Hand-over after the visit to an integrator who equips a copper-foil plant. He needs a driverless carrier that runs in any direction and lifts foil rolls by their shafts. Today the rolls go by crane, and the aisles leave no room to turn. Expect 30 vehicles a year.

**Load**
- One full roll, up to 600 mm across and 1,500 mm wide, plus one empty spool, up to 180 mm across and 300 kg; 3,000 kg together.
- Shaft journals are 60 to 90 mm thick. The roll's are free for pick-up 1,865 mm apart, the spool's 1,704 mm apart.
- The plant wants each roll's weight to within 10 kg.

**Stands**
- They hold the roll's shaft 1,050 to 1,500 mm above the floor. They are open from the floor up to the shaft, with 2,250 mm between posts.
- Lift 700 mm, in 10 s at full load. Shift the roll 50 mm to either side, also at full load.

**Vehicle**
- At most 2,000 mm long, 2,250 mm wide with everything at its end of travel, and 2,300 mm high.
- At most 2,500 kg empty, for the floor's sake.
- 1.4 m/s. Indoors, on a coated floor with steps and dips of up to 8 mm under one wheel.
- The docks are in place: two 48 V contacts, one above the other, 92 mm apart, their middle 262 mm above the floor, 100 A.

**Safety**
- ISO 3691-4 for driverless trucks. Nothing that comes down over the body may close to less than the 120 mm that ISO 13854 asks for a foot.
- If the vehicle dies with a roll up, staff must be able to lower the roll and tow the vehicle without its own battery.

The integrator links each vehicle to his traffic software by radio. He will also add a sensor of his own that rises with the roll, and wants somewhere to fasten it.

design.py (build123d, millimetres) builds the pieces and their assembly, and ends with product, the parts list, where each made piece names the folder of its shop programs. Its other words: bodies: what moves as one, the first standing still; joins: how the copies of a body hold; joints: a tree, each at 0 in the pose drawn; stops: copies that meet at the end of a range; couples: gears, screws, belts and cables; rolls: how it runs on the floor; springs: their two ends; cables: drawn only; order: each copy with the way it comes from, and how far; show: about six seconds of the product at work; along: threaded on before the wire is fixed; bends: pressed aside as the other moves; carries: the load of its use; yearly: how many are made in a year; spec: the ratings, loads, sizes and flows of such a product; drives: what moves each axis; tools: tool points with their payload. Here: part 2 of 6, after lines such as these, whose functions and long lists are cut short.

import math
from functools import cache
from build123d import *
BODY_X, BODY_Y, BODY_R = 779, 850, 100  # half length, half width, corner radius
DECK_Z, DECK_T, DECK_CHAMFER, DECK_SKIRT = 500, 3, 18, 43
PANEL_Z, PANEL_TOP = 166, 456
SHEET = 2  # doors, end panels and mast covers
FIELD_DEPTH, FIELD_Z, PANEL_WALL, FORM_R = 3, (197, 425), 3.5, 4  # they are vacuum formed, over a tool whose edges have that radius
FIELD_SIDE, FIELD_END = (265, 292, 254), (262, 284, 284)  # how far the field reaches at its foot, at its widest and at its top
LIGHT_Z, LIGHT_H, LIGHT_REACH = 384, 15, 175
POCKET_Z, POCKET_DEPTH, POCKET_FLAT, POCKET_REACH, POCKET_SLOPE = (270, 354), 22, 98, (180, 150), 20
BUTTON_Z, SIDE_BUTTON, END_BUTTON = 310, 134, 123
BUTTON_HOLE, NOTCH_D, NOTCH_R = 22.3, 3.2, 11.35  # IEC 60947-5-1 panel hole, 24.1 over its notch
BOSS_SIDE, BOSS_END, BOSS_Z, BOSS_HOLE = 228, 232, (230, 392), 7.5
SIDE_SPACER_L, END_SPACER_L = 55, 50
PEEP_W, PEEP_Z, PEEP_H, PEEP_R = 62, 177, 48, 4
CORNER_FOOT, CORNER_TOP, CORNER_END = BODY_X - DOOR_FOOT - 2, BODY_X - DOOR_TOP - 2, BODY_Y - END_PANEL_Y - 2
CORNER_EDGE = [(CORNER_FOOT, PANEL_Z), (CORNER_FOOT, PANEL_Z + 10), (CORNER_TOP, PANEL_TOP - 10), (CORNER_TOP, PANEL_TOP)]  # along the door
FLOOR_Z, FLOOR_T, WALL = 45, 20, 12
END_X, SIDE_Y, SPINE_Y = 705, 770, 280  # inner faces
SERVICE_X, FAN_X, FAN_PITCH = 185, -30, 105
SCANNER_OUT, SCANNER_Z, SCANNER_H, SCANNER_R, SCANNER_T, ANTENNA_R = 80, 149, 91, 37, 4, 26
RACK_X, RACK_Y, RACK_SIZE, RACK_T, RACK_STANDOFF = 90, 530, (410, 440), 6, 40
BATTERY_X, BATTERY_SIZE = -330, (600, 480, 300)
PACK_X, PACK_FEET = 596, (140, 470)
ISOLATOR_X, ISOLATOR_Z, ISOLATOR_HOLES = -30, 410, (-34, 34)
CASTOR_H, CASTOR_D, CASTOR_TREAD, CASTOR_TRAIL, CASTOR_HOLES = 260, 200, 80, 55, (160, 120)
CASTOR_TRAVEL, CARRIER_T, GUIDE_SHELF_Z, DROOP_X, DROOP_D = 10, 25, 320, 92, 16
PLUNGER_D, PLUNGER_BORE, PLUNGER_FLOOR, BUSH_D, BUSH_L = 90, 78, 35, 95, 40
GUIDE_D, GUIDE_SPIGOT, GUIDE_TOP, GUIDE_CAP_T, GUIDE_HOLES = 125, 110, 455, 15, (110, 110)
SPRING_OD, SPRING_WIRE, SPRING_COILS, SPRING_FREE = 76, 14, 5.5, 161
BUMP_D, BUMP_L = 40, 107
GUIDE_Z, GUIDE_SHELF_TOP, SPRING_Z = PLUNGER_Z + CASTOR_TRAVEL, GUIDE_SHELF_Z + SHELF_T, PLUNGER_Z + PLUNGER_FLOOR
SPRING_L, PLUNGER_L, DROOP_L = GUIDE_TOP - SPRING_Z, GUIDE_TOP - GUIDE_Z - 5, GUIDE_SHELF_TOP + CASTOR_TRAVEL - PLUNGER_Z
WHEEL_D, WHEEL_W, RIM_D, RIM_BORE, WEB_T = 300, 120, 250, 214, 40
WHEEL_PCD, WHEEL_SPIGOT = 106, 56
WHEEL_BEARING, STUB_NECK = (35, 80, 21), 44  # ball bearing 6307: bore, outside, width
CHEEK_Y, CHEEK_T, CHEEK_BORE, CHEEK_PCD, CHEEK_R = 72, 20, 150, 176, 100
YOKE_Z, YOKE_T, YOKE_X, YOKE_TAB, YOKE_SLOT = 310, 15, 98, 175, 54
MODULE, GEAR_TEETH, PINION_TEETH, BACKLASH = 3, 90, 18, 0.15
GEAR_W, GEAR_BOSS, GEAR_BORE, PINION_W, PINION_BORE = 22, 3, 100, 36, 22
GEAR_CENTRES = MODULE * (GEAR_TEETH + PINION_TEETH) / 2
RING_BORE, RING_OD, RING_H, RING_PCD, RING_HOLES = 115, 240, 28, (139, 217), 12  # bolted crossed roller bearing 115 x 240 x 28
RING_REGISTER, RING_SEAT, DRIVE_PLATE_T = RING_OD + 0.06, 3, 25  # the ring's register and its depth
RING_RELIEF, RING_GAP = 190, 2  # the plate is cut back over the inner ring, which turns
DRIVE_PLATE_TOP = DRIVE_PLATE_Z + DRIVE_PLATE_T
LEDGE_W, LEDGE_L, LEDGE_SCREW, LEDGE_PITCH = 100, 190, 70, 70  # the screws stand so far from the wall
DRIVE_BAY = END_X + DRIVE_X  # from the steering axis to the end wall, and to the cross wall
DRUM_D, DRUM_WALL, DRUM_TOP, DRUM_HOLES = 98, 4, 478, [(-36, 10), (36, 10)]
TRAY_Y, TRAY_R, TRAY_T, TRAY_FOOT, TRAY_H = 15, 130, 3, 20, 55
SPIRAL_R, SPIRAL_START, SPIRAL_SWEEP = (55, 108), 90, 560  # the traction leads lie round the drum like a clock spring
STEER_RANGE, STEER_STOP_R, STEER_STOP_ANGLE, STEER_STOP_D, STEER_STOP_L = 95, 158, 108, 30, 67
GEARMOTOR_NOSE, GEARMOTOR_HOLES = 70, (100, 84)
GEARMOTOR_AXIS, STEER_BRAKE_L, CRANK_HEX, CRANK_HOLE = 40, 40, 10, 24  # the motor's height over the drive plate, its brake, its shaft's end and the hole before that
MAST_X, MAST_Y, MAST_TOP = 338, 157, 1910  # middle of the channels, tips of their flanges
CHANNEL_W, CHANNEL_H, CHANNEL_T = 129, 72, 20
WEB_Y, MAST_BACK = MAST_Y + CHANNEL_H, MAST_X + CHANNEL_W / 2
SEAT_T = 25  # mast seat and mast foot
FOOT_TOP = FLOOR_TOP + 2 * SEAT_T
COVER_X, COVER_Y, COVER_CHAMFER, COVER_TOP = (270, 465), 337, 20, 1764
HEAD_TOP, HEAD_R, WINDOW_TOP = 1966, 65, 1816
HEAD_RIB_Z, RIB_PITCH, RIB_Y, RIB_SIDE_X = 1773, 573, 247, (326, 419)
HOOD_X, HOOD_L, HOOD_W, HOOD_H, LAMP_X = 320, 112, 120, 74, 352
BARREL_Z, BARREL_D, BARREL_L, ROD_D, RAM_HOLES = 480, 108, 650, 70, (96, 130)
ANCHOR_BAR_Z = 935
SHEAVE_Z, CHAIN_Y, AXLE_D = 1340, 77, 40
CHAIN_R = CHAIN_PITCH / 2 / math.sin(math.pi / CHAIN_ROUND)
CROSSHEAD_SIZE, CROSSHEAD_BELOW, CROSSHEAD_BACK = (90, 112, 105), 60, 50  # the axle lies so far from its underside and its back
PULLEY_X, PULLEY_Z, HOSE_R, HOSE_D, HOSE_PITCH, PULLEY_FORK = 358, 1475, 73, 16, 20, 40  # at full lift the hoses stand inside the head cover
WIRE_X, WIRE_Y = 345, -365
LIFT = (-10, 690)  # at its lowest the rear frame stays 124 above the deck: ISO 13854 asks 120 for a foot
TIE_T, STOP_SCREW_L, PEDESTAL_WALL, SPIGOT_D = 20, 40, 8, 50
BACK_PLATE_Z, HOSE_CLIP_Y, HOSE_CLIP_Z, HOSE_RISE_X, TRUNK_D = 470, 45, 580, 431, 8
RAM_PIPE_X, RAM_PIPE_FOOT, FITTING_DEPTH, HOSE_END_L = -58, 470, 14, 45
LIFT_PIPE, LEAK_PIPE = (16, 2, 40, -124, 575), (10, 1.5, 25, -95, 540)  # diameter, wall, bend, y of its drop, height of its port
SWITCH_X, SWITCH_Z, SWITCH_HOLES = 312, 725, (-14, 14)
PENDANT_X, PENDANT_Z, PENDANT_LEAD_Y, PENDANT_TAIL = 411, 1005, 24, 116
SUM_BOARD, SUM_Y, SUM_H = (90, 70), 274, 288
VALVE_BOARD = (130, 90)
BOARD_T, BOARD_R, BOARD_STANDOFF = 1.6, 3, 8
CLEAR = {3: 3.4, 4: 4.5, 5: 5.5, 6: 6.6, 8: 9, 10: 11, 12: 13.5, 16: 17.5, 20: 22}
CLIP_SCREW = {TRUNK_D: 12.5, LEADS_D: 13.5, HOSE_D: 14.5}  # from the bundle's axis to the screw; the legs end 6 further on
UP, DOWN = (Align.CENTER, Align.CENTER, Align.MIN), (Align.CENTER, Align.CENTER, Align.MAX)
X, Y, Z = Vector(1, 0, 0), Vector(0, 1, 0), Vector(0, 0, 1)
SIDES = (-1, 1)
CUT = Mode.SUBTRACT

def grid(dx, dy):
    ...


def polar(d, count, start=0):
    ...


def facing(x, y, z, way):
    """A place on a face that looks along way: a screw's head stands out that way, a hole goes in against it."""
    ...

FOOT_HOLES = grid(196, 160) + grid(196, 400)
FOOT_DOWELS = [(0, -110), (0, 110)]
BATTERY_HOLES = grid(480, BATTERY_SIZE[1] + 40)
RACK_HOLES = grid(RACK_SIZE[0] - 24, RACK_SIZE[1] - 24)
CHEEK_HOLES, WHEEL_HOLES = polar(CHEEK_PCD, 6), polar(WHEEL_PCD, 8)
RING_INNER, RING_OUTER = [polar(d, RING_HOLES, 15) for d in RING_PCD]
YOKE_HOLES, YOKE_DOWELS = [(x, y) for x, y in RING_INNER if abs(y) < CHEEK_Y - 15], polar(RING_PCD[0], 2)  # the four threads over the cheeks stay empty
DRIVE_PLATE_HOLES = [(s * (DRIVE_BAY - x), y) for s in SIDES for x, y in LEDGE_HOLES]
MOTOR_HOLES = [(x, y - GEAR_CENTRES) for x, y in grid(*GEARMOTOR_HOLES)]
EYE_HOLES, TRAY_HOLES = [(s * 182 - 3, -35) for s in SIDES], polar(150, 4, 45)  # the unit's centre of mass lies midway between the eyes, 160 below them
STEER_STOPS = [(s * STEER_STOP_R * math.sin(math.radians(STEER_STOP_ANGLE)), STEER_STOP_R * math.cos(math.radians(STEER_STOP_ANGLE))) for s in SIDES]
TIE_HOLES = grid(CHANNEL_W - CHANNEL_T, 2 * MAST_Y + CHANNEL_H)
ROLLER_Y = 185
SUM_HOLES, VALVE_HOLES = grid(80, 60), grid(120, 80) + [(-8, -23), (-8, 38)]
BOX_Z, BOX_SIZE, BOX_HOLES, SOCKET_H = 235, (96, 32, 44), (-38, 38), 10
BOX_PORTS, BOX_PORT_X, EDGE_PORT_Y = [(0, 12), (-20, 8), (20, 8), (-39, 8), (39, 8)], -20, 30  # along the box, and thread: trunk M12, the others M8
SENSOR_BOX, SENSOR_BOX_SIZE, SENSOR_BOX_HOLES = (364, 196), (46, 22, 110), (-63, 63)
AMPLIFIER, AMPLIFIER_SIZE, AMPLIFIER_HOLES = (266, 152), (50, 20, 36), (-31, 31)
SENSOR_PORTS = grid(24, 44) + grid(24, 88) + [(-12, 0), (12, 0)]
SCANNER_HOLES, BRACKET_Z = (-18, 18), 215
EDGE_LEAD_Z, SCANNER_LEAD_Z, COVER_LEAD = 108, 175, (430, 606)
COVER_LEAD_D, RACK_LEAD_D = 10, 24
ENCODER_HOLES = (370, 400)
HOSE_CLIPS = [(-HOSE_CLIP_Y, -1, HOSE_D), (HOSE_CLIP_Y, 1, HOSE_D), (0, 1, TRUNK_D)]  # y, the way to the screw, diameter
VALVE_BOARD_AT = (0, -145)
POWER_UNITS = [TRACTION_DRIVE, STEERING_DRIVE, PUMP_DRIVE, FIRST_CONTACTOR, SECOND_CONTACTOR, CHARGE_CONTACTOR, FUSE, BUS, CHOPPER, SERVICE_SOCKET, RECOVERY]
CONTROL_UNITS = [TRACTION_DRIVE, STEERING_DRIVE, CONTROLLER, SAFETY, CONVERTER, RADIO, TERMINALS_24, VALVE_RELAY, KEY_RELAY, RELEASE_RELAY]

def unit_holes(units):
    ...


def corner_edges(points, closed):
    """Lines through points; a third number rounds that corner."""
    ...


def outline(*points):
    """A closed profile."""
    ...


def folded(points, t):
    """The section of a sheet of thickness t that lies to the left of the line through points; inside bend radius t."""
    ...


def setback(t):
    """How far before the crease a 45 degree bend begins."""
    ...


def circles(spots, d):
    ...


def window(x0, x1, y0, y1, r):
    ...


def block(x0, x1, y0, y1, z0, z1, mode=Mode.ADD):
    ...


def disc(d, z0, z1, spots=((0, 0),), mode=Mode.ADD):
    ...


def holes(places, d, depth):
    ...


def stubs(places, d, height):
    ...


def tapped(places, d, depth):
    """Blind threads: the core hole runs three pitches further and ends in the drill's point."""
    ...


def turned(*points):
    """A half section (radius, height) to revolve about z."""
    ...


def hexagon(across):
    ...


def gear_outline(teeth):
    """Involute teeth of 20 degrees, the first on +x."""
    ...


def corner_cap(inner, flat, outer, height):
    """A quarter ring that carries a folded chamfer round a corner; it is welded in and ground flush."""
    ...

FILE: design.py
def make_dock_sensor_nut():
    with BuildPart() as p:
        extrude(hexagon(36), amount=-5)
        disc(30, -5, 0, mode=CUT)
    return p.part


# ======== Corner panels; the body's sharp corner is the origin, the door's side runs along +x
def corner_core(inset):
    return outline((inset, inset, BODY_R - inset), (400, inset), (400, 400), (inset, 400))


DIAGONAL = Vector(-1, -1, 0).normalized()
STOP_SEAT = facing((POCKET_FLAT + POCKET_DEPTH) / 2, (POCKET_FLAT + POCKET_DEPTH) / 2, BUTTON_Z, DIAGONAL)
SIDE_SEAT, END_SEAT = facing(SIDE_BUTTON, POCKET_DEPTH, BUTTON_Z, -Y), facing(POCKET_DEPTH, END_BUTTON, BUTTON_Z, -X)
NOTCHES = [seat * Pos(0, NOTCH_R) for seat in (STOP_SEAT, SIDE_SEAT, END_SEAT)]
SIDE_DIMPLE, END_DIMPLE = BODY_Y - SIDE_Y - WALL - SIDE_SPACER_L - PANEL_WALL, BODY_X - END_X - WALL - END_SPACER_L - PANEL_WALL
DIMPLES = [facing(BOSS_SIDE, SIDE_DIMPLE, z, -Y) for z in BOSS_Z] + [facing(END_DIMPLE, BOSS_END, z, -X) for z in BOSS_Z]


LIGHT_LEAD, PEEP = facing(25, 25, LIGHT_Z + LIGHT_H / 2, DIAGONAL), facing(25, 25, PEEP_Z + PEEP_H / 2, DIAGONAL)
CORNER_HOLES = [(place, BOSS_HOLE) for place in DIMPLES] + [(seat, BUTTON_HOLE) for seat in (STOP_SEAT, SIDE_SEAT, END_SEAT)] + [(place, NOTCH_D) for place in NOTCHES]
FORM_INSET, FORM_RIM = PANEL_WALL + FORM_R, 30


def slope_shift(angle):
    """How far a slope of that angle moves sideways between the outer face and the tool's sharp core."""
    return FORM_INSET * math.tan(math.radians(angle / 2))


def sunk_field():
    """The shallow field round light and buttons; its edges slope at 45 degrees."""
    more, deep, rim = slope_shift(45) + 2, FIELD_DEPTH + 2, BODY_R - FORM_INSET + 2
    low, high = FIELD_Z[0] - more, FIELD_Z[1] + more
    with BuildPart() as p:
        section = turned((rim, low), (rim - deep, low + deep), (rim - deep, high - deep), (rim, high))
        revolve(Pos(BODY_R, BODY_R) * Rot(0, 0, 180) * section, Axis((BODY_R, BODY_R, 0), Z), 90)
        for plane, way, (foot, wide, top) in ((Plane.XZ.offset(2 - FORM_INSET), Y, FIELD_SIDE), (Plane.YZ.offset(FORM_INSET - 2), X, FIELD_END)):
            flank = plane * outline((BODY_R - 10, low), (foot + more, low, 20), (wide + more, low + 25, 20), (top + more, high, 15), (BODY_R - 10, high))
            add(Solid.extrude_taper(flank, way * deep, 45).split(Plane((BODY_R, BODY_R, 0), z_dir=X + Y - way)))
    return p.part


def button_pocket():
    """Three flats with sloping sides, for the stop button and the two switches."""
    more = slope_shift(90 - POCKET_SLOPE)
    low, high = POCKET_Z[0] - more, POCKET_Z[1] + more
    flats = [(SIDE_SEAT, -SIDE_BUTTON, POCKET_REACH[0] + more - SIDE_BUTTON), (END_SEAT, END_BUTTON - POCKET_REACH[1] - more, END_BUTTON), (STOP_SEAT, -90, 90)]
    return [seat * Pos(0, -BUTTON_Z, -FORM_INSET) * Solid.extrude_taper(outline((x0, low), (x1, low), (x1, high), (x0, high)), Z * 50, -POCKET_SLOPE) for seat, x0, x1 in flats]


def dimples():
    """Cones for the four screws; they open wide, to draw along the corner's diagonal"""
    r, depth = 7 + slope_shift(42), 8
    return [place * Pos(0, 0, -FORM_INSET) * Cone(r, r + 1.1 * depth, depth, align=UP, mode=Mode.PRIVATE) for place in DIMPLES]


@cache
def corner_form(skin):
    """The forming tool, with a skin of that thickness on it."""
    with BuildPart() as p:
        extrude(Pos(0, 0, PANEL_Z - FORM_RIM) * corner_core(FORM_INSET), amount=PANEL_TOP - PANEL_Z + 2 * FORM_RIM)
        for hollow in (sunk_field(), *button_pocket(), *dimples()):
            add(hollow, mode=CUT)
        offset(amount=FORM_R + skin, kind=Kind.ARC)
    return p.part


@cache
def corner_shell():
    """Formed, trimmed and drilled."""
    with BuildPart() as p:
        with BuildSketch(Plane.XZ.offset(5)):
            add(outline((-5, PANEL_Z), *CORNER_EDGE, (-5, PANEL_TOP)))
        extrude(amount=-CORNER_END - 5)
        add(corner_form(PANEL_WALL), mode=Mode.INTERSECT)
        add(corner_form(0), mode=CUT)
        for place, d in CORNER_HOLES:
            holes([place], d, PANEL_WALL + 1)
        holes([LIGHT_LEAD], 8, 25)
    return p.part


def corner_panel(scanner):
    with BuildPart() as p:
        add(corner_shell())
        if scanner:
            with BuildSketch(Plane(PEEP)):
                RectangleRounded(PEEP_W, PEEP_H, PEEP_R)
            extrude(amount=-25, mode=CUT)
        else:
            mirror(about=Plane.YZ, mode=Mode.REPLACE)
    return p.part


def make_scanner_corner():
    return corner_panel(True)


def make_plain_corner():
    return corner_panel(False)


def make_light_strip():
    with BuildPart() as p:
        with BuildSketch():
            add(outline((-5, -5), (LIGHT_REACH, -5), (LIGHT_REACH, LIGHT_REACH), (-5, LIGHT_REACH)))
            add(corner_core(-2), mode=Mode.INTERSECT)
            add(corner_core(FIELD_DEPTH), mode=CUT)
        extrude(amount=LIGHT_H / 2, both=True)
    return p.part


def operator(height):
    """Bezel, barrel and locating lug of a 22 mm panel device."""
    disc(29.5, 0, height)
    disc(22, -14, 0)
    disc(NOTCH_D - 0.3, -3, 0, [(0, NOTCH_R)])


def make_stop_collar():
    with BuildPart() as p:
        operator(18)
    return p.part


def make_stop_head():
    with BuildPart() as p:
        revolve(turned((0, 18), (14, 18), (14, 24), (28, 28, 2), (28, 42, 6), (0, 45)), Axis.Z)
    return p.part


def make_key_switch():
    with BuildPart() as p:
        operator(9)
        disc(19, 9, 12)
        with BuildSketch(Plane.YZ):
            add(outline((-4, 12), (4, 12), (4, 24), (12, 24, 5), (12, 44, 8), (-12, 44, 8), (-12, 24, 5), (-4, 24)))
            circles([(0, 38)], 5)
        extrude(amount=1, both=True)
    return p.part


def make_selector():
    with BuildPart() as p:
        operator(9)
        disc(23, 9, 14)
        with BuildSketch(Plane.XY.offset(14)):
            SlotOverall(26, 7, rotation=110)
        extrude(amount=12)
    return p.part


def make_push_button():
    with BuildPart() as p:
        operator(9)
        revolve(turned((0, 9), (12, 9), (12, 14, 3), (0, 14)), Axis.Z)
    return p.part


def make_contact_block():
    with BuildPart() as p:
        disc(29, -15, -PANEL_WALL)
        block(-14, 14, -15, 15, -22, -15)
        with Locations((-5, 0, -22), (5, 0, -22)):
            Box(9.7, 38, 23, align=DOWN)
        disc(22, -15, -PANEL_WALL, mode=CUT)
    return p.part


def make_scanner_bracket():
    top = SCANNER_Z + SCANNER_H + SCANNER_T
    with BuildPart() as p:
        extrude(Plane.XZ * folded([(SCANNER_OUT + 12, top), (WALL, top), (WALL, 200)], SCANNER_T), amount=30, both=True)
        holes([facing(WALL + SCANNER_T, y, BRACKET_Z, X) for y in SCANNER_HOLES], CLEAR[6], SCANNER_T)
        holes([(SCANNER_OUT, y, top) for y in SCANNER_HOLES], CLEAR[5], SCANNER_T)
    return p.part


def make_scanner():
    with BuildPart() as p:
        revolve(turned((0, 17), (SCANNER_R, 17), (SCANNER_R, SCANNER_H, 4), (0, SCANNER_H)), Axis.Z)
        holes([(0, y, SCANNER_H) for y in SCANNER_HOLES], 5, 10)
    return p.part


def make_scanner_window():
    with BuildPart() as p:
        revolve(turned((0, 0), (SCANNER_R - 7, 0), (SCANNER_R - 2, 17), (0, 17)), Axis.Z)
    return p.part


def make_scanner_lamp():
    with BuildPart() as p:
        with BuildSketch():
            Circle(SCANNER_R + 1)
            Circle(SCANNER_R, mode=CUT)
            add(outline((0, 0), (SCANNER_R + 5, -27), (SCANNER_R + 5, -12)), mode=Mode.INTERSECT)
        extrude(amount=10)
    return p.part


def make_antenna():
    """It hangs where the other corners have their scanner, outside the steel."""
    with BuildPart() as p:
        revolve(turned((0, 15), (ANTENNA_R, 15, 8), (ANTENNA_R, SCANNER_H), (0, SCANNER_H)), Axis.Z)
        holes([(0, y, SCANNER_H) for y in SCANNER_HOLES], 5, 10)
    return p.part


def make_corner_box():
    """Its back lies on x = 0. Five sockets look up, and one down."""
    length, depth, height = BOX_SIZE
    with BuildPart() as p:
        block(0, -5, -8, 8, BOX_HOLES[0] - 6, BOX_HOLES[1] + 6)
        block(0, -depth, -length / 2, length / 2, -height / 2, height / 2)
        for y, d in BOX_PORTS:
            stubs([(BOX_PORT_X, y, height / 2)], d, SOCKET_H)
        stubs([facing(BOX_PORT_X, EDGE_PORT_Y, -height / 2, -Z)], 8, SOCKET_H)
        holes([facing(-5, 0, z, -X) for z in BOX_HOLES], CLEAR[4], 5)
    return p.part


def make_sensor_box():
    """Its back lies on x = 0; ten M12 sockets look forward."""
    width, depth, length = SENSOR_BOX_SIZE
    with BuildPart() as p:
        block(0, -5, -8, 8, SENSOR_BOX_HOLES[0] - 6, SENSOR_BOX_HOLES[1] + 6)
        block(0, -depth, -width / 2, width / 2, -length / 2, length / 2)
        stubs([facing(-depth, y, z, -X) for y, z in SENSOR_PORTS], 12, SOCKET_H)
        holes([facing(-5, 0, z, -X) for z in SENSOR_BOX_HOLES], CLEAR[4], 5)
    return p.part


def make_weighing_amplifier():
    """Its back lies on x = 0. The cells' socket looks up, that of the data lead forward."""
    width, depth, height = AMPLIFIER_SIZE
    with BuildPart() as p:
        block(0, -5, AMPLIFIER_HOLES[0] - 6, AMPLIFIER_HOLES[1] + 6, -8, 8)
        block(0, -depth, -width / 2, width / 2, -height / 2, height / 2)
        stubs([facing(-depth / 2, 0, height / 2, Z), facing(-depth, 0, 0, -X)], 12, SOCKET_H)
        holes([facing(-5, y, 0, -X) for y in AMPLIFIER_HOLES], CLEAR[4], 5)
    return p.part


# ======== Steered drive units
# The steering axis is z; the motor lies on -y.
def make_drive_plate():
    """It is bolted on two ledges. The ring's register and the motor's seat are cut in one set-up, and fix the gears' centres."""
    end, side = DRIVE_BAY - LEDGE_SCREW + 30, LEDGE_L / 2
    half = [(end, side, 10), (150, 172, 30)]
    lower = [(75, -232, 20), (end, -side - 40, 20)]
    with BuildPart() as p:
        with BuildSketch():
            add(outline(*half, *[(-x, y, r) for x, y, r in half[::-1] + lower[::-1]], *lower))
            circles([(0, 0)], DRUM_D + 12)
            circles(RING_OUTER + MOTOR_HOLES, 8)
            circles(EYE_HOLES, 10)  # the unit is lifted by two eye bolts DIN 580, on a spreader
            circles([(0, -GEAR_CENTRES)], GEARMOTOR_NOSE)
            circles(DRIVE_PLATE_HOLES + STEER_STOPS, CLEAR[16])
            circles(TRAY_HOLES, 5)
        extrude(amount=DRIVE_PLATE_T)
        disc(RING_REGISTER, 0, RING_SEAT, mode=CUT)
        disc(RING_RELIEF, 0, RING_SEAT + RING_GAP, mode=CUT)
    return p.part


def make_steering_stop():
    """The yoke's tab meets it 2 degrees past the steering's range."""
    with BuildPart() as p:
        disc(STEER_STOP_D, -STEER_STOP_L, 0)
        tapped([(0, 0, 0)], 16, 25)
    return p.part


def make_cable_drum():
    """It turns with the yoke. The traction leads rise in it, leave by its window and are tied to it there."""
    top, r = DRUM_TOP - YOKE_Z - YOKE_T, DRUM_D / 2
    sill = DRIVE_PLATE_TOP + TRAY_FOOT - YOKE_Z - YOKE_T
    with BuildPart() as p:
        revolve(turned((0, 0), (r - 1, 0), (r, 1), (r, top), (r - DRUM_WALL, top), (r - DRUM_WALL, 5), (0, 5)), Axis.Z)
        block(-YOKE_SLOT / 2, YOKE_SLOT / 2, -r, 0, 0, 16, CUT)
        extrude(Pos(0, 0, sill) * outline((0, 0), *polar(3 * r, 12)[1:4]), amount=top, mode=CUT)
        with Locations(*[Rot(0, 0, SPIRAL_START + 20) * Pos(r, 0, z) for z in (sill + 4, top - 6)]):
            Box(3 * DRUM_WALL, 6, 3, mode=CUT)  # for a cable tie
        disc(CLEAR[5], 0, 5, DRUM_HOLES, CUT)
    return p.part


def make_cable_tray():
    """It carries the spiral of the traction leads, which are tied to its tongue where they leave."""
    leave = Rot(0, 0, SPIRAL_START + SPIRAL_SWEEP) * Pos(SPIRAL_R[1], 0, TRAY_FOOT)
    with BuildPart() as p:
        disc(18, 0, TRAY_FOOT, TRAY_HOLES)
        disc(2 * (TRAY_R + TRAY_T), TRAY_FOOT, TRAY_FOOT + TRAY_H, [(0, TRAY_Y)])
        disc(2 * TRAY_R, TRAY_FOOT + TRAY_T, TRAY_FOOT + TRAY_H, [(0, TRAY_Y)], CUT)
        with Locations(leave):
            block(-18, 8, 0, 100, TRAY_T, TRAY_H, CUT)
            block(-18, 8, 0, 110, 0, TRAY_T)
            block(5, 8, 0, 110, 0, TRAY_H)
            for z in (TRAY_T + 1, TRAY_H - 5):
                block(5, 8, 95, 101, z, z + 2, CUT)  # for a cable tie
        disc(DRUM_D + 4, 0, TRAY_FOOT + TRAY_T, mode=CUT)
        disc(CLEAR[5], 0, TRAY_FOOT, TRAY_HOLES, CUT)
        disc(11, 5, TRAY_FOOT + TRAY_T, TRAY_HOLES, CUT)
    return p.part


RACE_R, RING_SINK = (RING_BORE + RING_OD) / 4, 8.6


def make_slewing_outer_ring():
    with BuildPart() as p:
        revolve(turned((RACE_R + 0.25, 0), (RING_OD / 2, 0), (RING_OD / 2, RING_H), (RACE_R + 0.25, RING_H), (RACE_R + 0.25, 22), (RACE_R + 8.25, 14), (RACE_R + 0.25, 6)), Axis.Z)
        disc(CLEAR[8], 0, RING_H, RING_OUTER, CUT)
        disc(14, 0, RING_SINK, RING_OUTER, CUT)
    return p.part


def make_slewing_inner_ring():
    """The row of crossed rollers is one ridge on this ring"""
    with BuildPart() as p:
        revolve(turned((RING_BORE / 2, 0), (RACE_R - 0.25, 0), (RACE_R - 0.25, 6), (RACE_R + 0.1, 6), (RACE_R + 8.1, 14), (RACE_R + 0.1, 22), (RACE_R - 0.25, 22), (RACE_R - 0.25, RING_H), (RING_BORE / 2, RING_H)), Axis.Z)
        disc(8, 0, RING_H, RING_INNER, CUT)
    return p.part


def steering_gear_blank():
    seat, tip = GEAR_W + GEAR_BOSS, MODULE * (GEAR_TEETH + 2) / 2
    pilot = RING_BORE / 2 - 0.02
    with BuildPart() as p:
        revolve(turned((GEAR_BORE / 2, 0), (tip, 0), (tip, GEAR_W), (80, GEAR_W), (80, seat), (pilot, seat), (pilot, seat + 4), (pilot - 1, seat + 5), (GEAR_BORE / 2, seat + 5)), Axis.Z)
    return p.part


@cache
def make_steering_gear():
    with BuildPart() as p:
        add(steering_gear_blank())
        extrude(gear_outline(GEAR_TEETH), amount=2 * GEAR_W, mode=Mode.INTERSECT)
        disc(CLEAR[8], 0, GEAR_W + GEAR_BOSS, YOKE_HOLES, CUT)
        disc(8, 0, GEAR_W + GEAR_BOSS, YOKE_DOWELS, CUT)
    return p.part


def pinion_blank():
    with BuildPart() as p:
        disc(MODULE * (PINION_TEETH + 2), 0, PINION_W)
        disc(PINION_BORE, 0, PINION_W, mode=CUT)
    return p.part


KEY_W, KEY_L, KEYWAY_TO = 6, 32, 13.8  # DIN 6885 for a 22 shaft


def make_pinion():
    with BuildPart() as p:
        with BuildSketch():
            add(gear_outline(PINION_TEETH))
            circles([(0, 0)], PINION_BORE)
            Rectangle(KEYWAY_TO, KEY_W, align=(Align.MIN, Align.CENTER), mode=CUT)
        extrude(amount=PINION_W)
    return p.part


PINION_Z = YOKE_Z + YOKE_T + 1
NOSE_L = DRIVE_PLATE_TOP - PINION_Z - PINION_W


def make_steering_gearmotor():
    """Its flange stands on z = 0; motor, brake and encoder lie along -x. The shaft's end takes a crank; it is one with the body"""
    with BuildPart() as p:
        with BuildSketch():
            RectangleRounded(120, 120, 10)
            circles(grid(*GEARMOTOR_HOLES), CLEAR[8])
        extrude(amount=10)
        block(-40, 40, -40, 40, 10, 76)
        disc(GEARMOTOR_NOSE - 0.04, 1 - NOSE_L, 0)
        with BuildSketch(Plane.YZ.offset(-40)):
            with Locations((0, 43)):
                Circle(31)
        extrude(amount=-30)
        with BuildSketch(Plane.YZ.offset(-70)):
            with Locations((0, GEARMOTOR_AXIS)):
                RectangleRounded(76, 76, 10)
        extrude(amount=-105 - STEER_BRAKE_L)
        back = facing(-175 - STEER_BRAKE_L, 0, GEARMOTOR_AXIS, -X)
        stubs([back], 60, 24)
        extrude(back * Pos(0, 0, 24) * hexagon(CRANK_HEX), amount=14)
        disc(30.1, -NOSE_L, 40, mode=CUT)
        disc(60, 20, 50, mode=CUT)
    return p.part


def make_steering_shaft():
    """Its shoulder lies at z = 0; the reducer's last wheel is a plain disc"""
    with BuildPart() as p:
        disc(30, 0, NOSE_L + 21)
        disc(58, NOSE_L + 20.1, NOSE_L + 49.9)
        disc(PINION_BORE - 0.02, 0.5 - PINION_W, 0)
        with BuildSketch(Plane.YZ.offset(7.5)):
            with Locations((0, -PINION_W / 2)):
                SlotOverall(KEY_L, KEY_W, rotation=90)
        extrude(amount=5, mode=CUT)
        disc(8, -PINION_W, 20 - PINION_W, mode=CUT)
    return p.part


def make_key():
    with BuildPart() as p:
        with BuildSketch():
            SlotOverall(KEY_L, KEY_W)
        extrude(amount=KEY_W)
        chamfer(p.edges().filter_by(Plane.XY), 0.3)
    return p.part


def make_yoke_top():
    side, slot = CHEEK_Y + CHEEK_T, YOKE_SLOT / 2
    with BuildPart() as p:
        with BuildSketch():
            add(outline((-YOKE_X, -side), (-slot, -side), (-slot, 0, 15), (slot, 0, 15), (slot, -side), (YOKE_X, -side), (YOKE_X, side), (15, side, 10), (15, YOKE_TAB, 5), (-15, YOKE_TAB, 5), (-15, side, 10), (-YOKE_X, side)))
            circles(YOKE_HOLES, CLEAR[8])
            circles(YOKE_DOWELS, 8)
            circles(DRUM_HOLES, 5)
        extrude(amount=YOKE_T)
    return p.part


def make_yoke_cheek():
    top = YOKE_Z - WHEEL_D / 2
    with BuildPart() as p:
        with BuildSketch():
            add(outline((-YOKE_X, top), (-CHEEK_R, -CHEEK_R, 95), (CHEEK_R, -CHEEK_R, 95), (YOKE_X, top)))
            circles([(0, 0)], CHEEK_BORE)
            circles(CHEEK_HOLES, 10)
        extrude(amount=CHEEK_T)
    return p.part


# Along the axle, z runs from the middle of the tyre toward the motor
HUB_FACE, BEARING_Z = WEB_T - WHEEL_W / 2, -57
FLANGE_Z = CHEEK_Y + CHEEK_T


def make_wheel_hub():
    """The bearing's outer ring turns under the load, so its seat is 80 N6, with a shoulder, and the bearing has C3 play."""
    half, rim, seat, shoulder = WHEEL_W / 2, RIM_D / 2, WHEEL_BEARING[1] / 2 - 0.015, BEARING_Z + WHEEL_BEARING[2]
    with BuildPart() as p:
        revolve(turned((seat + 1, -half), (rim - 1, -half), (rim, 1 - half), (rim, half - 1), (rim - 1, half), (RIM_BORE / 2, half), (RIM_BORE / 2, HUB_FACE, 3), (WHEEL_SPIGOT / 2, HUB_FACE),
                       (WHEEL_SPIGOT / 2, shoulder), (seat, shoulder), (seat, 1 - half)), Axis.Z)
        disc(CLEAR[12], -half, HUB_FACE, WHEEL_HOLES, CUT)
    return p.part


def make_tyre():
    half = WHEEL_W / 2
    with BuildPart() as p:
        revolve(turned((RIM_D / 2 + 0.03, -half), (WHEEL_D / 2, -half, 6), (WHEEL_D / 2, half, 6), (RIM_D / 2 + 0.03, half)), Axis.Z)
    return p.part


def make_stub_axle():
    """The reducer locates the wheel; the bearing floats on this 35 g6 seat, clear of the shoulder."""
    pilot, back, seat, shoulder = CHEEK_BORE / 2 - 0.03, -FLANGE_Z - 12, WHEEL_BEARING[0] / 2 - 0.01, BEARING_Z - 1.5
    neck, tip = STUB_NECK / 2, BEARING_Z + WHEEL_BEARING[2] + 3
    with BuildPart() as p:
        revolve(turned((0, back), (CHEEK_R - 3, back), (CHEEK_R - 2, back + 1), (CHEEK_R - 2, -FLANGE_Z), (pilot, -FLANGE_Z), (pilot, 9 - FLANGE_Z), (pilot - 1, 10 - FLANGE_Z), (neck, 10 - FLANGE_Z, 3),
                       (neck, shoulder), (seat, shoulder), (seat, tip - 1), (seat - 1, tip), (0, tip)), Axis.Z)
        disc(CLEAR[10], back, -FLANGE_Z, CHEEK_HOLES, CUT)
    return p.part


def bearing_ring(bore, outside, width, outer):
    """One ring of a sealed bearing; the balls or rollers are a ridge on the inner ring"""
    race, mid = (bore + outside) / 4 - 2, width / 2
    track = [(race, 0), (race, mid - 3), (race + 3, mid), (race, mid + 3), (race, width)]
    with BuildPart() as p:
        if outer:
            revolve(turned((outside / 2, width), (outside / 2, 0), *[(r + 0.05, z) for r, z in track]), Axis.Z)
        else:
            revolve(turned((bore / 2, width), (bore / 2, 0), *track), Axis.Z)
    return p.part


def make_reducer_housing():
    with BuildPart() as p:
        revolve(turned((66.1, -12), (73, -12), (73, CHEEK_Y), (CHEEK_BORE / 2 - 0.03, CHEEK_Y + 2), (CHEEK_BORE / 2 - 0.03, FLANGE_Z), (CHEEK_R - 2, FLANGE_Z), (CHEEK_R - 2, FLANGE_Z + 14), (12.05, FLANGE_Z + 14),
                       (12.05, 84), (68, 84), (68, 12), (66.1, 12)), Axis.Z)
        disc(CLEAR[10], FLANGE_Z, FLANGE_Z + 14, CHEEK_HOLES, CUT)
    return p.part


def make_reducer_output():
    """Flange, planet carrier and planets; the teeth of both stages are left off"""
    with BuildPart() as p:
        revolve(turned((0, HUB_FACE - 8), (WHEEL_SPIGOT / 2 - 1, HUB_FACE - 8), (WHEEL_SPIGOT / 2 - 0.02, HUB_FACE - 7), (WHEEL_SPIGOT / 2 - 0.02, HUB_FACE), (66, HUB_FACE), (66, 12.1), (67.5, 12.1), (67.5, 24), (0, 24)), Axis.Z)
        disc(54, 24, 83.9, polar(80, 3))
        disc(12, HUB_FACE, HUB_FACE + 24, WHEEL_HOLES, CUT)
    return p.part


MOTOR_Z, MOTOR_L = FLANGE_Z + 14, 112


def make_traction_motor():
    end = MOTOR_Z + MOTOR_L
    with BuildPart() as p:
        revolve(turned((12.05, MOTOR_Z), (75, MOTOR_Z), (75, end, 5), (12.05, end), (12.05, end - 14), (43, end - 14), (43, MOTOR_Z + 14), (12.05, MOTOR_Z + 14)), Axis.Z)
        with Locations(*[(0, 0, MOTOR_Z + 68 + 8 * k) for k in range(4)]):
            Torus(76, 3, mode=CUT)  # cooling grooves
        block(-30, 30, 65, 92, MOTOR_Z + 14, MOTOR_Z + 60)  # terminal box
    return p.part


def make_traction_rotor():
    end = MOTOR_Z + MOTOR_L
    with BuildPart() as p:
        disc(24, 28, end + 30)
        disc(85, MOTOR_Z + 14.1, end - 14.1)
    return p.part


def make_traction_brake():
    """Spring brake, with the motor's encoder in its middle. Its hand release points up, and latches when pulled; it is one with the body"""
    with BuildPart() as p:
        revolve(turned((12.5, 0), (64, 0), (64, 10), (58, 10), (58, 44, 5), (30, 44), (30, 48), (0, 48), (0, 32), (12.5, 32)), Axis.Z)
        with BuildSketch(Plane.XY.offset(18)):
            add(outline((-68, -8), (68, -8), (68, 68, 55), (-68, 68, 55)))
            add(outline((-62, -8), (62, -8), (62, 62, 49), (-62, 62, 49)), mode=CUT)
        extrude(amount=14)
        stubs([facing(s * 56, 0, 25, s * X) for s in SIDES], 8, 14)  # pivots
        stubs([facing(0, 66, 25, Y)], 10, 40)
        stubs([facing(0, 106, 25, Y)], 20, 24)  # knob
    return p.part


# ======== Castors
# The plate's top lies at z = 0.
CASTOR_AXLE = (CASTOR_TRAIL, 0, CASTOR_D / 2 - CASTOR_H)


def make_castor_plate():
    with BuildPart() as p:
        with BuildSketch():
            RectangleRounded(200, 160, 15)
            circles(grid(*CASTOR_HOLES), 16)
        extrude(amount=-20)
        revolve(turned((0, -20), (45, -20), (45, -28), (50, -33), (45, -38), (45, -42), (0, -42)), Axis.Z)
    return p.part


def make_castor_fork():
    with BuildPart() as p:
        revolve(turned((45.1, -20.2), (70, -20.2), (70, -54), (0, -54), (0, -42.2), (45.1, -42.2), (45.1, -38), (50.1, -33), (45.1, -28)), Axis.Z)
        with BuildSketch(Plane.XZ):
            add(outline((-60, -54), (66, -54), (CASTOR_TRAIL + 38, CASTOR_AXLE[2] - 38, 30), (CASTOR_TRAIL - 30, CASTOR_AXLE[2] - 38, 30)))
            circles([(CASTOR_TRAIL, CASTOR_AXLE[2])], 35.1)
        extrude(amount=14, both=True)
    return p.part

def make_castor_wheels():
    side = 14.2 + CASTOR_TREAD
    with BuildPart() as p:
        for s in SIDES:
            revolve(turned((0, 0), (17.5, 0), (17.5, s * 14.2), (CASTOR_D / 2, s * 14.2, 5), (CASTOR_D / 2, s * side, 5), (78, s * side), (74, s * (side - 10)), (36, s * (side - 10)), (32, s * side), (0, s * side)), Axis.Z)
    return p.part


def make_castor_carrier():
    with BuildPart() as p:
        with BuildSketch():
            RectangleRounded(2 * DROOP_X + 36, 160, 20)
            circles(grid(*CASTOR_HOLES), CLEAR[16])
            circles([(0, 0)], 20)
            circles([(s * DROOP_X, 0) for s in SIDES], 12)
        extrude(amount=CARRIER_T)
    return p.part


def make_plunger():
    """90 f7; the spring stands in it."""
    r, bore = PLUNGER_D / 2 - 0.03, PLUNGER_BORE / 2
    with BuildPart() as p:
        revolve(turned((CLEAR[20] / 2, 0), (r - 0.5, 0), (r, 0.5), (r, PLUNGER_L - 3), (r - 1, PLUNGER_L), (bore + 1, PLUNGER_L), (bore, PLUNGER_L - 1), (bore, PLUNGER_FLOOR), (CLEAR[20] / 2, PLUNGER_FLOOR)), Axis.Z)
    return p.part


def make_castor_guide():
    """It stands on the shelf by its shoulder; its lower end is the bump stop."""
    bore, spigot, r, seat, top = BUSH_D / 2, GUIDE_SPIGOT / 2, GUIDE_D / 2, GUIDE_SHELF_TOP - GUIDE_Z, GUIDE_TOP - GUIDE_Z
    with BuildPart() as p:
        revolve(turned((bore + 1, 0), (spigot - 1, 0), (spigot, 1), (spigot, seat), (r, seat), (r, top - 1), (r - 1, top), (bore + 1, top), (bore, top - 1), (bore, 1)), Axis.Z)
    return p.part


def make_guide_bush():
    with BuildPart() as p:
        disc(BUSH_D + 0.08, 0, BUSH_L)
        chamfer(p.edges().filter_by(GeomType.CIRCLE), 0.8)
        disc(PLUNGER_D + 0.06, 0, BUSH_L, mode=CUT)
    return p.part


def make_guide_cap():
    with BuildPart() as p:
        with BuildSketch():
            RectangleRounded(GUIDE_HOLES[0] + 44, GUIDE_HOLES[1] + 44, 22)
            circles(grid(*GUIDE_HOLES), CLEAR[12])
            circles([(0, 0)], 12)
            circles([(0, (SPRING_OD + BUSH_D) / 4)], 6)  # vent
        extrude(amount=GUIDE_CAP_T)
    return p.part


def make_castor_spring():
    """It sees 620 MPa on the stop; its wire is 54SiCr6, shot peened and preset"""
    with BuildPart() as p:
        disc(SPRING_OD, 0, SPRING_L)
        disc(SPRING_OD - 2 * SPRING_WIRE, 0, SPRING_L, mode=CUT)
    return p.part


def make_bump_spring():
    """It hangs from the cap, inside the coil, and meets the plunger's screw after 8 of the 10 mm of travel; its bonded plate is one with it"""
    with BuildPart() as p:
        revolve(turned((0, -BUMP_L), (BUMP_D / 2, -BUMP_L, 5), (BUMP_D / 2, 0), (0, 0)), Axis.Z)
        disc(12, 0, GUIDE_CAP_T)
    return p.part


def make_droop_screw():
    """ISO 7379; its shoulder stands on z = 0."""
    with BuildPart() as p:
        revolve(turned((0, DROOP_L + 11), (12, DROOP_L + 11), (12, DROOP_L), (DROOP_D / 2, DROOP_L), (DROOP_D / 2, 0), *shank(12, 18)), Axis.Z)
        extrude(Pos(0, 0, DROOP_L + 11) * hexagon(8), amount=-6, mode=CUT)
    return p.part


# ======== Supply and controls
def make_battery():
    length, width, height = BATTERY_SIZE
    with BuildPart() as p:
        with BuildSketch():
            RectangleRounded(length, width, 10)
        extrude(amount=height)
        with BuildSketch():
            with Locations(*BATTERY_HOLES):
                RectangleRounded(60, 32, 4)
            with Locations(*grid(480, width)):
                Rectangle(60, 10)
            circles(BATTERY_HOLES, CLEAR[12])
        extrude(amount=8)
        block(length / 2 - 70, length / 2 - 20, 60, 200, height, height + 20)  # power and data plug
        with Locations(*[(x, 0, height) for x in (-200, 150)]):
            Box(20, 160, 30, align=UP)  # lifting eyes
            Box(20, 130, 20, align=UP, mode=CUT)
    return p.part


def make_isolator():
    """Its face lies on z = 0, behind the wall; two covered studs look along +x."""
    with BuildPart() as p:
        with BuildSketch():
            RectangleRounded(84, 70, 6)
        extrude(amount=-48)
        stubs([facing(42, y, -30, X) for y in (-16, 16)], 22, 15)
        disc(50, 0, WALL + 4)
        disc(12, 0, WALL + 4, mode=CUT)
        disc(20, -4, 0, mode=CUT)
        holes([(x, 0, 0) for x in ISOLATOR_HOLES], 5, 12)
    return p.part


def make_isolator_knob():
    with BuildPart() as p:
        revolve(turned((0, -4), (10, -4), (10, 0), (6, 0), (6, WALL + 4), (23, WALL + 4), (23, WALL + 10), (0, WALL + 10)), Axis.Z)
        with BuildSketch(Plane.XY.offset(WALL + 10)):
            SlotOverall(46, 14)
        extrude(amount=22)
        holes([facing(12, 7, WALL + 22, Y)], 7, 14)  # for a padlock
    return p.part


PACK_COILS = [(55, -20), (55, 20), (20, 20), (20, -20)]  # shift either way, lowering, lifting
PACK_PORTS = [(-55, -HOSE_PITCH), (-15, -HOSE_PITCH), (-15, HOSE_PITCH)]  # lift G1/2, shift G1/4


def make_pump_block():
    """Base, gear pump and valve block, with relief, check, lifting, lowering and shift valves."""
    with BuildPart() as p:
        with BuildSketch():
            RectangleRounded(PACK_FEET[0] + 40, PACK_FEET[1] + 40, 10)
            circles(grid(*PACK_FEET), CLEAR[8])
        extrude(amount=6)
        block(-80, 80, -50, 40, 6, 190)
        disc(32, 190, 240, PACK_COILS)
        disc(24, 190, 210, PACK_PORTS)
        stubs([facing(80, 0, 165, X)], 12, 10)
        stubs([facing(90, 0, 165, X)], 32, 12)  # knob of the manual lowering valve, behind the rear panel
    return p.part


def make_pump_motor():
    with BuildPart() as p:
        revolve(turned((0, 0), (82, 0), (82, 15), (78, 15), (78, 150), (70, 170), (0, 170)), Axis.Z)
        with Locations(*[facing(x, 70, 110, Y) for x in (-25, 0, 25)]):
            Cylinder(7, 22, align=UP)
    return p.part


def make_oil_tank():
    with BuildPart() as p:
        Box(190, 165, 250, align=UP)
        fillet(p.edges(), 12)
        disc(45, 250, 275)  # filler and breather
    return p.part


def make_buffer():
    """Its two bonded plates are one with the rubber"""
    with BuildPart() as p:
        disc(30, 0, 20)
        disc(8, -20, 40)
    return p.part


def equipment_plate(units, studs):
    with BuildPart() as p:
        with BuildSketch():
            RectangleRounded(*RACK_SIZE, 8)
            circles(RACK_HOLES, CLEAR[6])
            circles(unit_holes(units), 5)
            circles(studs, 3)
        extrude(amount=RACK_T)
    return p.part


VALVE_STUDS = [(VALVE_BOARD_AT[0] + x, VALVE_BOARD_AT[1] + y) for x, y in VALVE_HOLES]


def make_power_plate():
    return equipment_plate(POWER_UNITS, [])


def make_control_plate():
    return equipment_plate(CONTROL_UNITS, VALVE_STUDS)


TERMINAL_H = 10


def plug_spots(unit):
    length, (rows, count) = unit[2], unit[4]
    return [(28 * (row - (rows - 1) / 2), (k - (count - 1) / 2) * (length - 10) / count) for row in range(rows) for k in range(count)]


def make_unit(unit):
    """A bought electrical unit on two feet, with rows of keyed plugs or covered studs on top."""
    _, width, length, height, (_, plugs), fins = unit
    with BuildPart() as p:
        with BuildSketch():
            RectangleRounded(24, length + 30, 4)
            circles([(0, s * (length / 2 + 8)) for s in SIDES], CLEAR[5])
        extrude(amount=3)
        with BuildSketch():
            RectangleRounded(width, length, 3)
            if fins:
                with Locations((width / 2, 0)), GridLocations(0, (length - 10) / fins, 1, fins):
                    Rectangle(20, 7, mode=CUT)
        extrude(amount=height)
        with Locations(*[(x, y, height) for x, y in plug_spots(unit)]):
            Box(20, min((length - 10) / plugs - 5, 30), TERMINAL_H, align=UP)
    return p.part


def make_fan():
    with BuildPart() as p:
        with BuildSketch():
            RectangleRounded(120, 120, 6)
            circles([(0, 0)], 115)
            circles(grid(FAN_PITCH, FAN_PITCH), CLEAR[4])
            Circle(22)
        extrude(amount=25)
        with Locations((0, 0, 23.5)), PolarLocations(39, 4, 45):
            Box(42, 4, 3)
        with Locations((0, 0, 11)), PolarLocations(37, 7):
            Box(36, 24, 1.5, rotation=(35, 0, 0))
    return p.part


FAN_GUARD_T = 1.5


def make_fan_guard():
    with BuildPart() as p:
        with BuildSketch():
            RectangleRounded(118, 118, 6)
            for r in range(56, 15, -8):
                Circle(r, mode=CUT)
                Circle(r - 6)
            for turn in (45, -45):
                Rectangle(120, 3, rotation=turn)
            circles(grid(FAN_PITCH, FAN_PITCH), CLEAR[4])
        extrude(amount=FAN_GUARD_T)
    return p.part


def board(size, spots):
    with BuildPart() as p:
        with BuildSketch():
            RectangleRounded(*size, BOARD_R)
            circles(spots, 3.2)
        extrude(amount=BOARD_T)
    return p.part


def make_valve_board():
    return board(VALVE_BOARD, VALVE_HOLES)


def make_summing_board():
    return board(SUM_BOARD, SUM_HOLES)


# ======== Mast; x is measured from the middle of the channels
CHANNEL_L = MAST_TOP - FOOT_TOP
COVER_FRONT, COVER_BACK = COVER_X[0] - MAST_X, COVER_X[1] - MAST_X


def make_mast_foot():
    with BuildPart() as p:
        with BuildSketch():
            RectangleRounded(256, 510, 10)
            circles(FOOT_HOLES, CLEAR[20])
            circles(FOOT_DOWELS, 16)
        extrude(amount=SEAT_T)
    return p.part


def make_mast_channel():
    """Its back lies on y = 0 and its flanges point to +y."""
    with BuildPart() as p:
        with BuildSketch():
            Rectangle(CHANNEL_W, CHANNEL_H, align=(Align.CENTER, Align.MIN))
            with Locations((0, CHANNEL_T)):
                Rectangle(CHANNEL_W - 2 * CHANNEL_T, CHANNEL_H, align=(Align.CENTER, Align.MIN), mode=CUT)
        extrude(amount=CHANNEL_L)
        tapped([(s * (CHANNEL_W - CHANNEL_T) / 2, CHANNEL_H / 2, CHANNEL_L) for s in SIDES], 10, 20)
    return p.part


def make_back_plate():
    """It is welded to both channels and under the anchor bar, and is that bar's web; the anchors' nuts lie in its notches."""
    half, top = WEB_Y - 10, ANCHOR_BAR_Z - BACK_PLATE_Z
    with BuildPart() as p:
        with BuildSketch(Plane.YZ):
            add(outline((-half, 0, 8), (half, 0, 8), (half, top), (-half, top)))
            for s in SIDES:
                window(s * CHAIN_Y - 28, s * CHAIN_Y + 28, top - 110, top + 30, 20)
            circles([(y + way * CLIP_SCREW[d], HOSE_CLIP_Z - BACK_PLATE_Z) for y, way, d in HOSE_CLIPS], 5)
        extrude(amount=WALL)
    return p.part


def make_anchor_bar():
    """It ties the channels, takes the chains' fixed ends and steadies the cylinder."""
    back = CHANNEL_W / 2
    with BuildPart() as p:
        with BuildSketch():
            add(outline((back, 10 - WEB_Y), (back + 60, 10 - WEB_Y, 10), (back + 60, WEB_Y - 10, 10), (back, WEB_Y - 10), (back, 112, 6), (35, 112, 6), (35, -112, 6), (back, -112, 6)))
            circles([(0, 0)], BARREL_D + 1)
            circles([(CHAIN_R, s * CHAIN_Y) for s in SIDES], CLEAR[16])
            window(HOSE_RISE_X - MAST_X - 12, HOSE_RISE_X - MAST_X + 12, -34, 34, 10)
        extrude(amount=SEAT_T)
    return p.part


def make_pedestal():
    with BuildPart() as p:
        with BuildSketch():
            RectangleRounded(100, 100, 2 * PEDESTAL_WALL)
            offset(amount=-PEDESTAL_WALL, mode=CUT)
        extrude(amount=BARREL_Z - SEAT_T - FOOT_TOP)
    return p.part


def make_pedestal_cap():
    with BuildPart() as p:
        with BuildSketch():
            RectangleRounded(128, 166, 8)
            circles(grid(*RAM_HOLES), 12)
            circles([(0, 0)], 30)  # vent
        extrude(amount=-SEAT_T)
    return p.part


def make_lift_stop():
    with BuildPart() as p:
        with BuildSketch(Plane.XZ):
            Rectangle(60, 50, align=(Align.CENTER, Align.MAX))
        extrude(amount=-SEAT_T)
    return p.part


def make_top_tie():
    with BuildPart() as p:
        with BuildSketch():
            RectangleRounded(CHANNEL_W - 2, 2 * WEB_Y, 5)
            circles(TIE_HOLES, CLEAR[10])
            circles([(0, s * ROLLER_Y) for s in SIDES], 16)
        extrude(amount=TIE_T)
    return p.part


def make_cover_rib():
    """It stands out along +y from the channel's back."""
    front, back, out = COVER_FRONT + SHEET, COVER_BACK - SHEET, COVER_Y - SHEET - WEB_Y
    with BuildPart() as p:
        with BuildSketch():
            add(outline((front, 0), (back, 0, 5), (back, out - 22), (back - 22, out), (front + 22, out), (front, out - 22)))
            window(-25, 45, 25, 70, 15)  # cables
        extrude(amount=WALL / 2, both=True)
        tapped([facing(front, RIB_Y - WEB_Y, 0, -X), facing(back, RIB_Y - WEB_Y, 0, X), *[facing(x - MAST_X, out, 0, Y) for x in RIB_SIDE_X]], 6, 14)
    return p.part


SIDE_COVER_Z = DECK_Z + 2
SIDE_COVER_L, COVER_MID = COVER_TOP - SIDE_COVER_Z, (COVER_TOP + SIDE_COVER_Z) / 2
RIB_Z = [COVER_MID + k * RIB_PITCH for k in (-1, 0, 1)]


def side_cover(side):
    """Its side lies on y = 0, and looks that way along y."""
    c, edge = COVER_CHAMFER, WEB_Y + 2 - COVER_Y
    with BuildPart() as p:
        extrude(folded([(COVER_BACK, edge), (COVER_BACK, -c), (COVER_BACK - c, 0), (COVER_FRONT + c, 0), (COVER_FRONT, -c), (COVER_FRONT, edge)], SHEET), amount=SIDE_COVER_L / 2, both=True)
        holes([facing(COVER_BACK, RIB_Y - COVER_Y, z - COVER_MID, X) for z in RIB_Z], 8, SHEET)
        if side > 0:
            holes([facing(SWITCH_X - MAST_X, 0, SWITCH_Z - COVER_MID, Y)], 12, SHEET)
            holes([facing(SWITCH_X - MAST_X, 0, SWITCH_Z + z - COVER_MID, Y) for z in SWITCH_HOLES], CLEAR[5], SHEET)
        else:
            holes([facing(COVER_LEAD[0] - MAST_X, 0, s * COVER_LEAD[1], Y) for s in SIDES], COVER_LEAD_D, SHEET)
            mirror(about=Plane.XZ, mode=Mode.REPLACE)
    return p.part


def make_near_side_cover():
    return side_cover(-1)


def make_far_side_cover():
    return side_cover(1)


def make_lift_switch():
    """Its back lies on z = 0. It senses the lower rear link when the carriage is down; y is the height."""
    with BuildPart() as p:
        with BuildSketch():
            RectangleRounded(40, 40, 3)
        extrude(amount=68)
        chamfer(p.edges().group_by(Axis.Z)[-1], 1.5)
        holes([facing(0, y, 0, -Z) for y in SWITCH_HOLES], 5, 10)
    return p.part


HEAD_FOOT = COVER_TOP + 1
HEAD_INSET = COVER_CHAMFER + setback(SHEET)


def make_head_face():
    """Its outer face lies at z = 0; y is the height above its foot."""
    high, half, r = HEAD_TOP - HEAD_FOOT, COVER_Y - HEAD_INSET, HEAD_R - HEAD_INSET
    notch = WINDOW_TOP - HEAD_FOOT
    lip = lambda edge: folded([(edge - 1, 1 - COVER_CHAMFER), (edge - COVER_CHAMFER, 0), (edge - HEAD_INSET - 5, 0)], SHEET)
    with BuildPart() as p:
        with BuildSketch():
            add(outline((-half, 0), (-WEB_Y - 2, 0), (-WEB_Y - 2, notch), (WEB_Y + 2, notch), (WEB_Y + 2, 0), (half, 0), (half, high - HEAD_INSET, r), (-half, high - HEAD_INSET, r)))
            circles([(s * RIB_Y, HEAD_RIB_Z - HEAD_FOOT) for s in SIDES], 7)
        extrude(amount=-SHEET)
        extrude(Plane.YZ * lip(high), amount=COVER_Y - HEAD_R, both=True)
        for s in SIDES:
            extrude(Plane((0, 0, 0), x_dir=s * X, z_dir=-s * Y) * lip(COVER_Y), amount=high - HEAD_R, dir=Y)
    return p.part


def make_head_band():
    high = HEAD_TOP - HEAD_FOOT
    with BuildPart() as p:
        with BuildSketch(Plane.YZ.offset(COVER_FRONT + COVER_CHAMFER)):
            for t, mode in ((0, Mode.ADD), (SHEET, CUT)):
                add(outline((t - COVER_Y, 0), (COVER_Y - t, 0), (COVER_Y - t, high - t, HEAD_R - t), (t - COVER_Y, high - t, HEAD_R - t)), mode=mode)
        extrude(amount=COVER_BACK - COVER_FRONT - 2 * COVER_CHAMFER)
        holes([facing(x - MAST_X, s * COVER_Y, HEAD_RIB_Z - HEAD_FOOT, s * Y) for x in RIB_SIDE_X for s in SIDES], 7, SHEET)
        holes([(LAMP_X - MAST_X, 0, high)], BUTTON_HOLE, SHEET)
    return p.part


def make_head_corner():
    return corner_cap(HEAD_R - HEAD_INSET, HEAD_R - COVER_CHAMFER, HEAD_R - 1, COVER_CHAMFER)


def make_lamp_hood():
    half = HOOD_W / 2
    with BuildPart() as p:
        extrude(Plane.YZ * folded([(half, 0), (half, HOOD_H - 12), (half - 12, HOOD_H), (12 - half, HOOD_H), (-half, HOOD_H - 12), (-half, 0)], SHEET), amount=HOOD_L, dir=X)
    return p.part


def make_warning_lamp():
    with BuildPart() as p:
        revolve(turned((0, -12), (11, -12), (11, 0), (15, 0), (15, 10), (12, 10), (10, 46, 8), (0, 46)), Axis.Z)
    return p.part


def make_lamp_nut():
    with BuildPart() as p:
        extrude(hexagon(27), amount=-6)
        disc(22, -6, 0, mode=CUT)
    return p.part


ENCODER_TOP, ENCODER_T = 1752, 3


def make_encoder_bracket():
    """It lies against the cover at y = 0; z = 0 is the underside of its shelf."""
    screw = HEAD_RIB_Z - ENCODER_TOP
    with BuildPart() as p:
        extrude(Plane.YZ.offset(RIB_SIDE_X[0] - MAST_X - 12) * folded([(-55, 0), (0, 0), (0, screw + 10)], ENCODER_T), amount=RIB_SIDE_X[1] - RIB_SIDE_X[0] + 24, dir=X)
        holes([facing(x - MAST_X, -ENCODER_T, screw, -Y) for x in RIB_SIDE_X], CLEAR[6], ENCODER_T)
        holes([(x - MAST_X, WIRE_Y + COVER_Y, ENCODER_T) for x in ENCODER_HOLES], CLEAR[4], ENCODER_T)
    return p.part


def make_wire_encoder():
    with BuildPart() as p:
        block(-15, 67, -27, 24, -26, 0)
        disc(10, -42, -26)
        holes([(x - WIRE_X, 0, 0) for x in ENCODER_HOLES], 4, 8)
    return p.part


def make_pendant():
    """Its magnet lies on y = 0. It has four buttons, a stop button on top and a three-position enabling switch under the fingers."""
    with BuildPart() as p:
        with BuildSketch(Plane.XZ):
            add(outline((-30, 40, 8), (30, 40, 8), (26, -25, 10), (8, -38, 4), (-8, -38, 4), (-26, -25, 10)))
        extrude(amount=44)
        fillet(p.edges().group_by(Axis.Y)[0], 3)
        stubs([facing(x, -44, z + 12, -Y) for x, z in grid(24, 24)], 14, 2)
        disc(16, 40, 48, [(0, -PENDANT_LEAD_Y)])
        disc(29, 48, 60, [(0, -PENDANT_LEAD_Y)])  # stop button
        block(24, 34, -32, -12, -12, 28)  # enabling switch
        disc(14, -58, -38, [(0, -PENDANT_LEAD_Y)])
        disc(8, -PENDANT_TAIL, -58, [(0, -PENDANT_LEAD_Y)])
        for k in range(7):  # ribs of the lead's bend guard
            disc(13 - k / 2, -66 - 8 * k, -62 - 8 * k, [(0, -PENDANT_LEAD_Y)])
    return p.part


# ======== Lift cylinder, crosshead and chains
ROD_TOP = SHEAVE_Z - CROSSHEAD_BELOW
VALVE_FACE, COIL_PORT = -38, (RAM_PIPE_X, 39, 80)
BORE_FOOT, BORE_TOP = 45, BARREL_L - 70
PISTON_Z, PISTON_L = BARREL_Z + BORE_FOOT - LIFT[0] / 2, BORE_TOP - BORE_FOOT - (LIFT[1] - LIFT[0]) / 2


def make_lift_barrel():
    with BuildPart() as p:
        with BuildSketch():
            RectangleRounded(124, 160, 12)
            circles(grid(*RAM_HOLES), CLEAR[12])
        extrude(amount=20)
        revolve(turned((0, 20), (BARREL_D / 2, 20), (BARREL_D / 2, BARREL_L - 4), (BARREL_D / 2 - 4, BARREL_L), (ROD_D / 2 + 0.05, BARREL_L), (ROD_D / 2 + 0.05, BORE_TOP), (45, BORE_TOP), (45, BORE_FOOT), (0, BORE_FOOT)), Axis.Z)
        block(-80, -46, VALVE_FACE, 25, 40, 112)  # hose-burst and holding valve
        stubs([facing(COIL_PORT[0], 25, COIL_PORT[2], Y)], 22, COIL_PORT[1] - 25)
        for d, *_, z in (LIFT_PIPE, LEAK_PIPE):  # cutting-ring fittings; what leaks past the piston leaves by the smaller
            port = facing(RAM_PIPE_X, VALVE_FACE, z - BARREL_Z, -Y)
            extrude(port * hexagon(d + 9), amount=FITTING_DEPTH)
            holes([port * Pos(0, 0, FITTING_DEPTH)], d, FITTING_DEPTH)
    return p.part


def ram_pipe(d, wall, bend, y, z):
    """It leaves its port at the origin along -y, and turns down."""
    with BuildPart() as p:
        with BuildSketch(Plane.XZ):
            Circle(d / 2)
            Circle(d / 2 - wall, mode=CUT)
        sweep(path=Plane.YZ * Wire(corner_edges([(0, 0), (y - VALVE_FACE, 0, bend), (y - VALVE_FACE, RAM_PIPE_FOOT - z)], False)))
    return p.part


def make_lift_pipe():
    return ram_pipe(*LIFT_PIPE)


def make_leak_pipe():
    return ram_pipe(*LEAK_PIPE)


def hose_end(d):
    """A cutting-ring union on the pipe's end, which lies on z = 0, and the ferrule of the hose."""
    with BuildPart() as p:
        extrude(Pos(0, 0, -12) * hexagon(d + 9), amount=12 + FITTING_DEPTH)
        disc(d + 6, -HOSE_END_L, -12)
        disc(d, 0, FITTING_DEPTH, mode=CUT)
        disc(d - 4, -HOSE_END_L, 0, mode=CUT)
    return p.part


def make_lift_rod():
    length = ROD_TOP - PISTON_Z
    with BuildPart() as p:
        revolve(turned((0, -length), (44.95, -length), (44.95, PISTON_L - length), (ROD_D / 2, PISTON_L - length), (ROD_D / 2, 0), (SPIGOT_D / 2 - 0.02, 0), (SPIGOT_D / 2 - 0.02, 23), (SPIGOT_D / 2 - 1, 24), (0, 24)), Axis.Z)
    return p.part


FORK_HOLES = [(-24, 0), (38, 0)]


def make_crosshead():
    """The sheaves' axle runs along y through the origin. Its front is set back, where the hoses come down."""
    top = CROSSHEAD_SIZE[2] - CROSSHEAD_BELOW
    with BuildPart() as p:
        with Locations((CROSSHEAD_BACK - CROSSHEAD_SIZE[0] / 2, 0, -CROSSHEAD_BELOW)):
            Box(*CROSSHEAD_SIZE, align=UP)
        holes([facing(0, CROSSHEAD_SIZE[1] / 2, 0, Y)], AXLE_D, CROSSHEAD_SIZE[1])
        holes([facing(0, 0, -CROSSHEAD_BELOW, -Z)], SPIGOT_D, 25)
        holes([facing(CROSSHEAD_BACK, 0, 12 - CROSSHEAD_BELOW, X)], 10, 30)
        tapped([(x, y, top) for x, y in FORK_HOLES], 8, 14)
    return p.part


BEARING_Y, BEARING_D, BEARING_W = CROSSHEAD_SIZE[1] / 2 + 2, 68, 38  # rope sheave bearing SL04 5008
SHEAVE_SEAT = BEARING_D - 0.04


def make_sheave_axle():
    r, clip = AXLE_D / 2 - 0.01, BEARING_Y + BEARING_W + 0.1
    half = [(r, clip), (18.75, clip), (18.75, clip + 1.85), (r, clip + 1.85), (r, clip + 6), (r - 1, clip + 7), (0, clip + 7)]
    with BuildPart() as p:
        revolve(turned(*half, *[(x, -z) for x, z in half[::-1]]), Axis.Z)
    return p.part
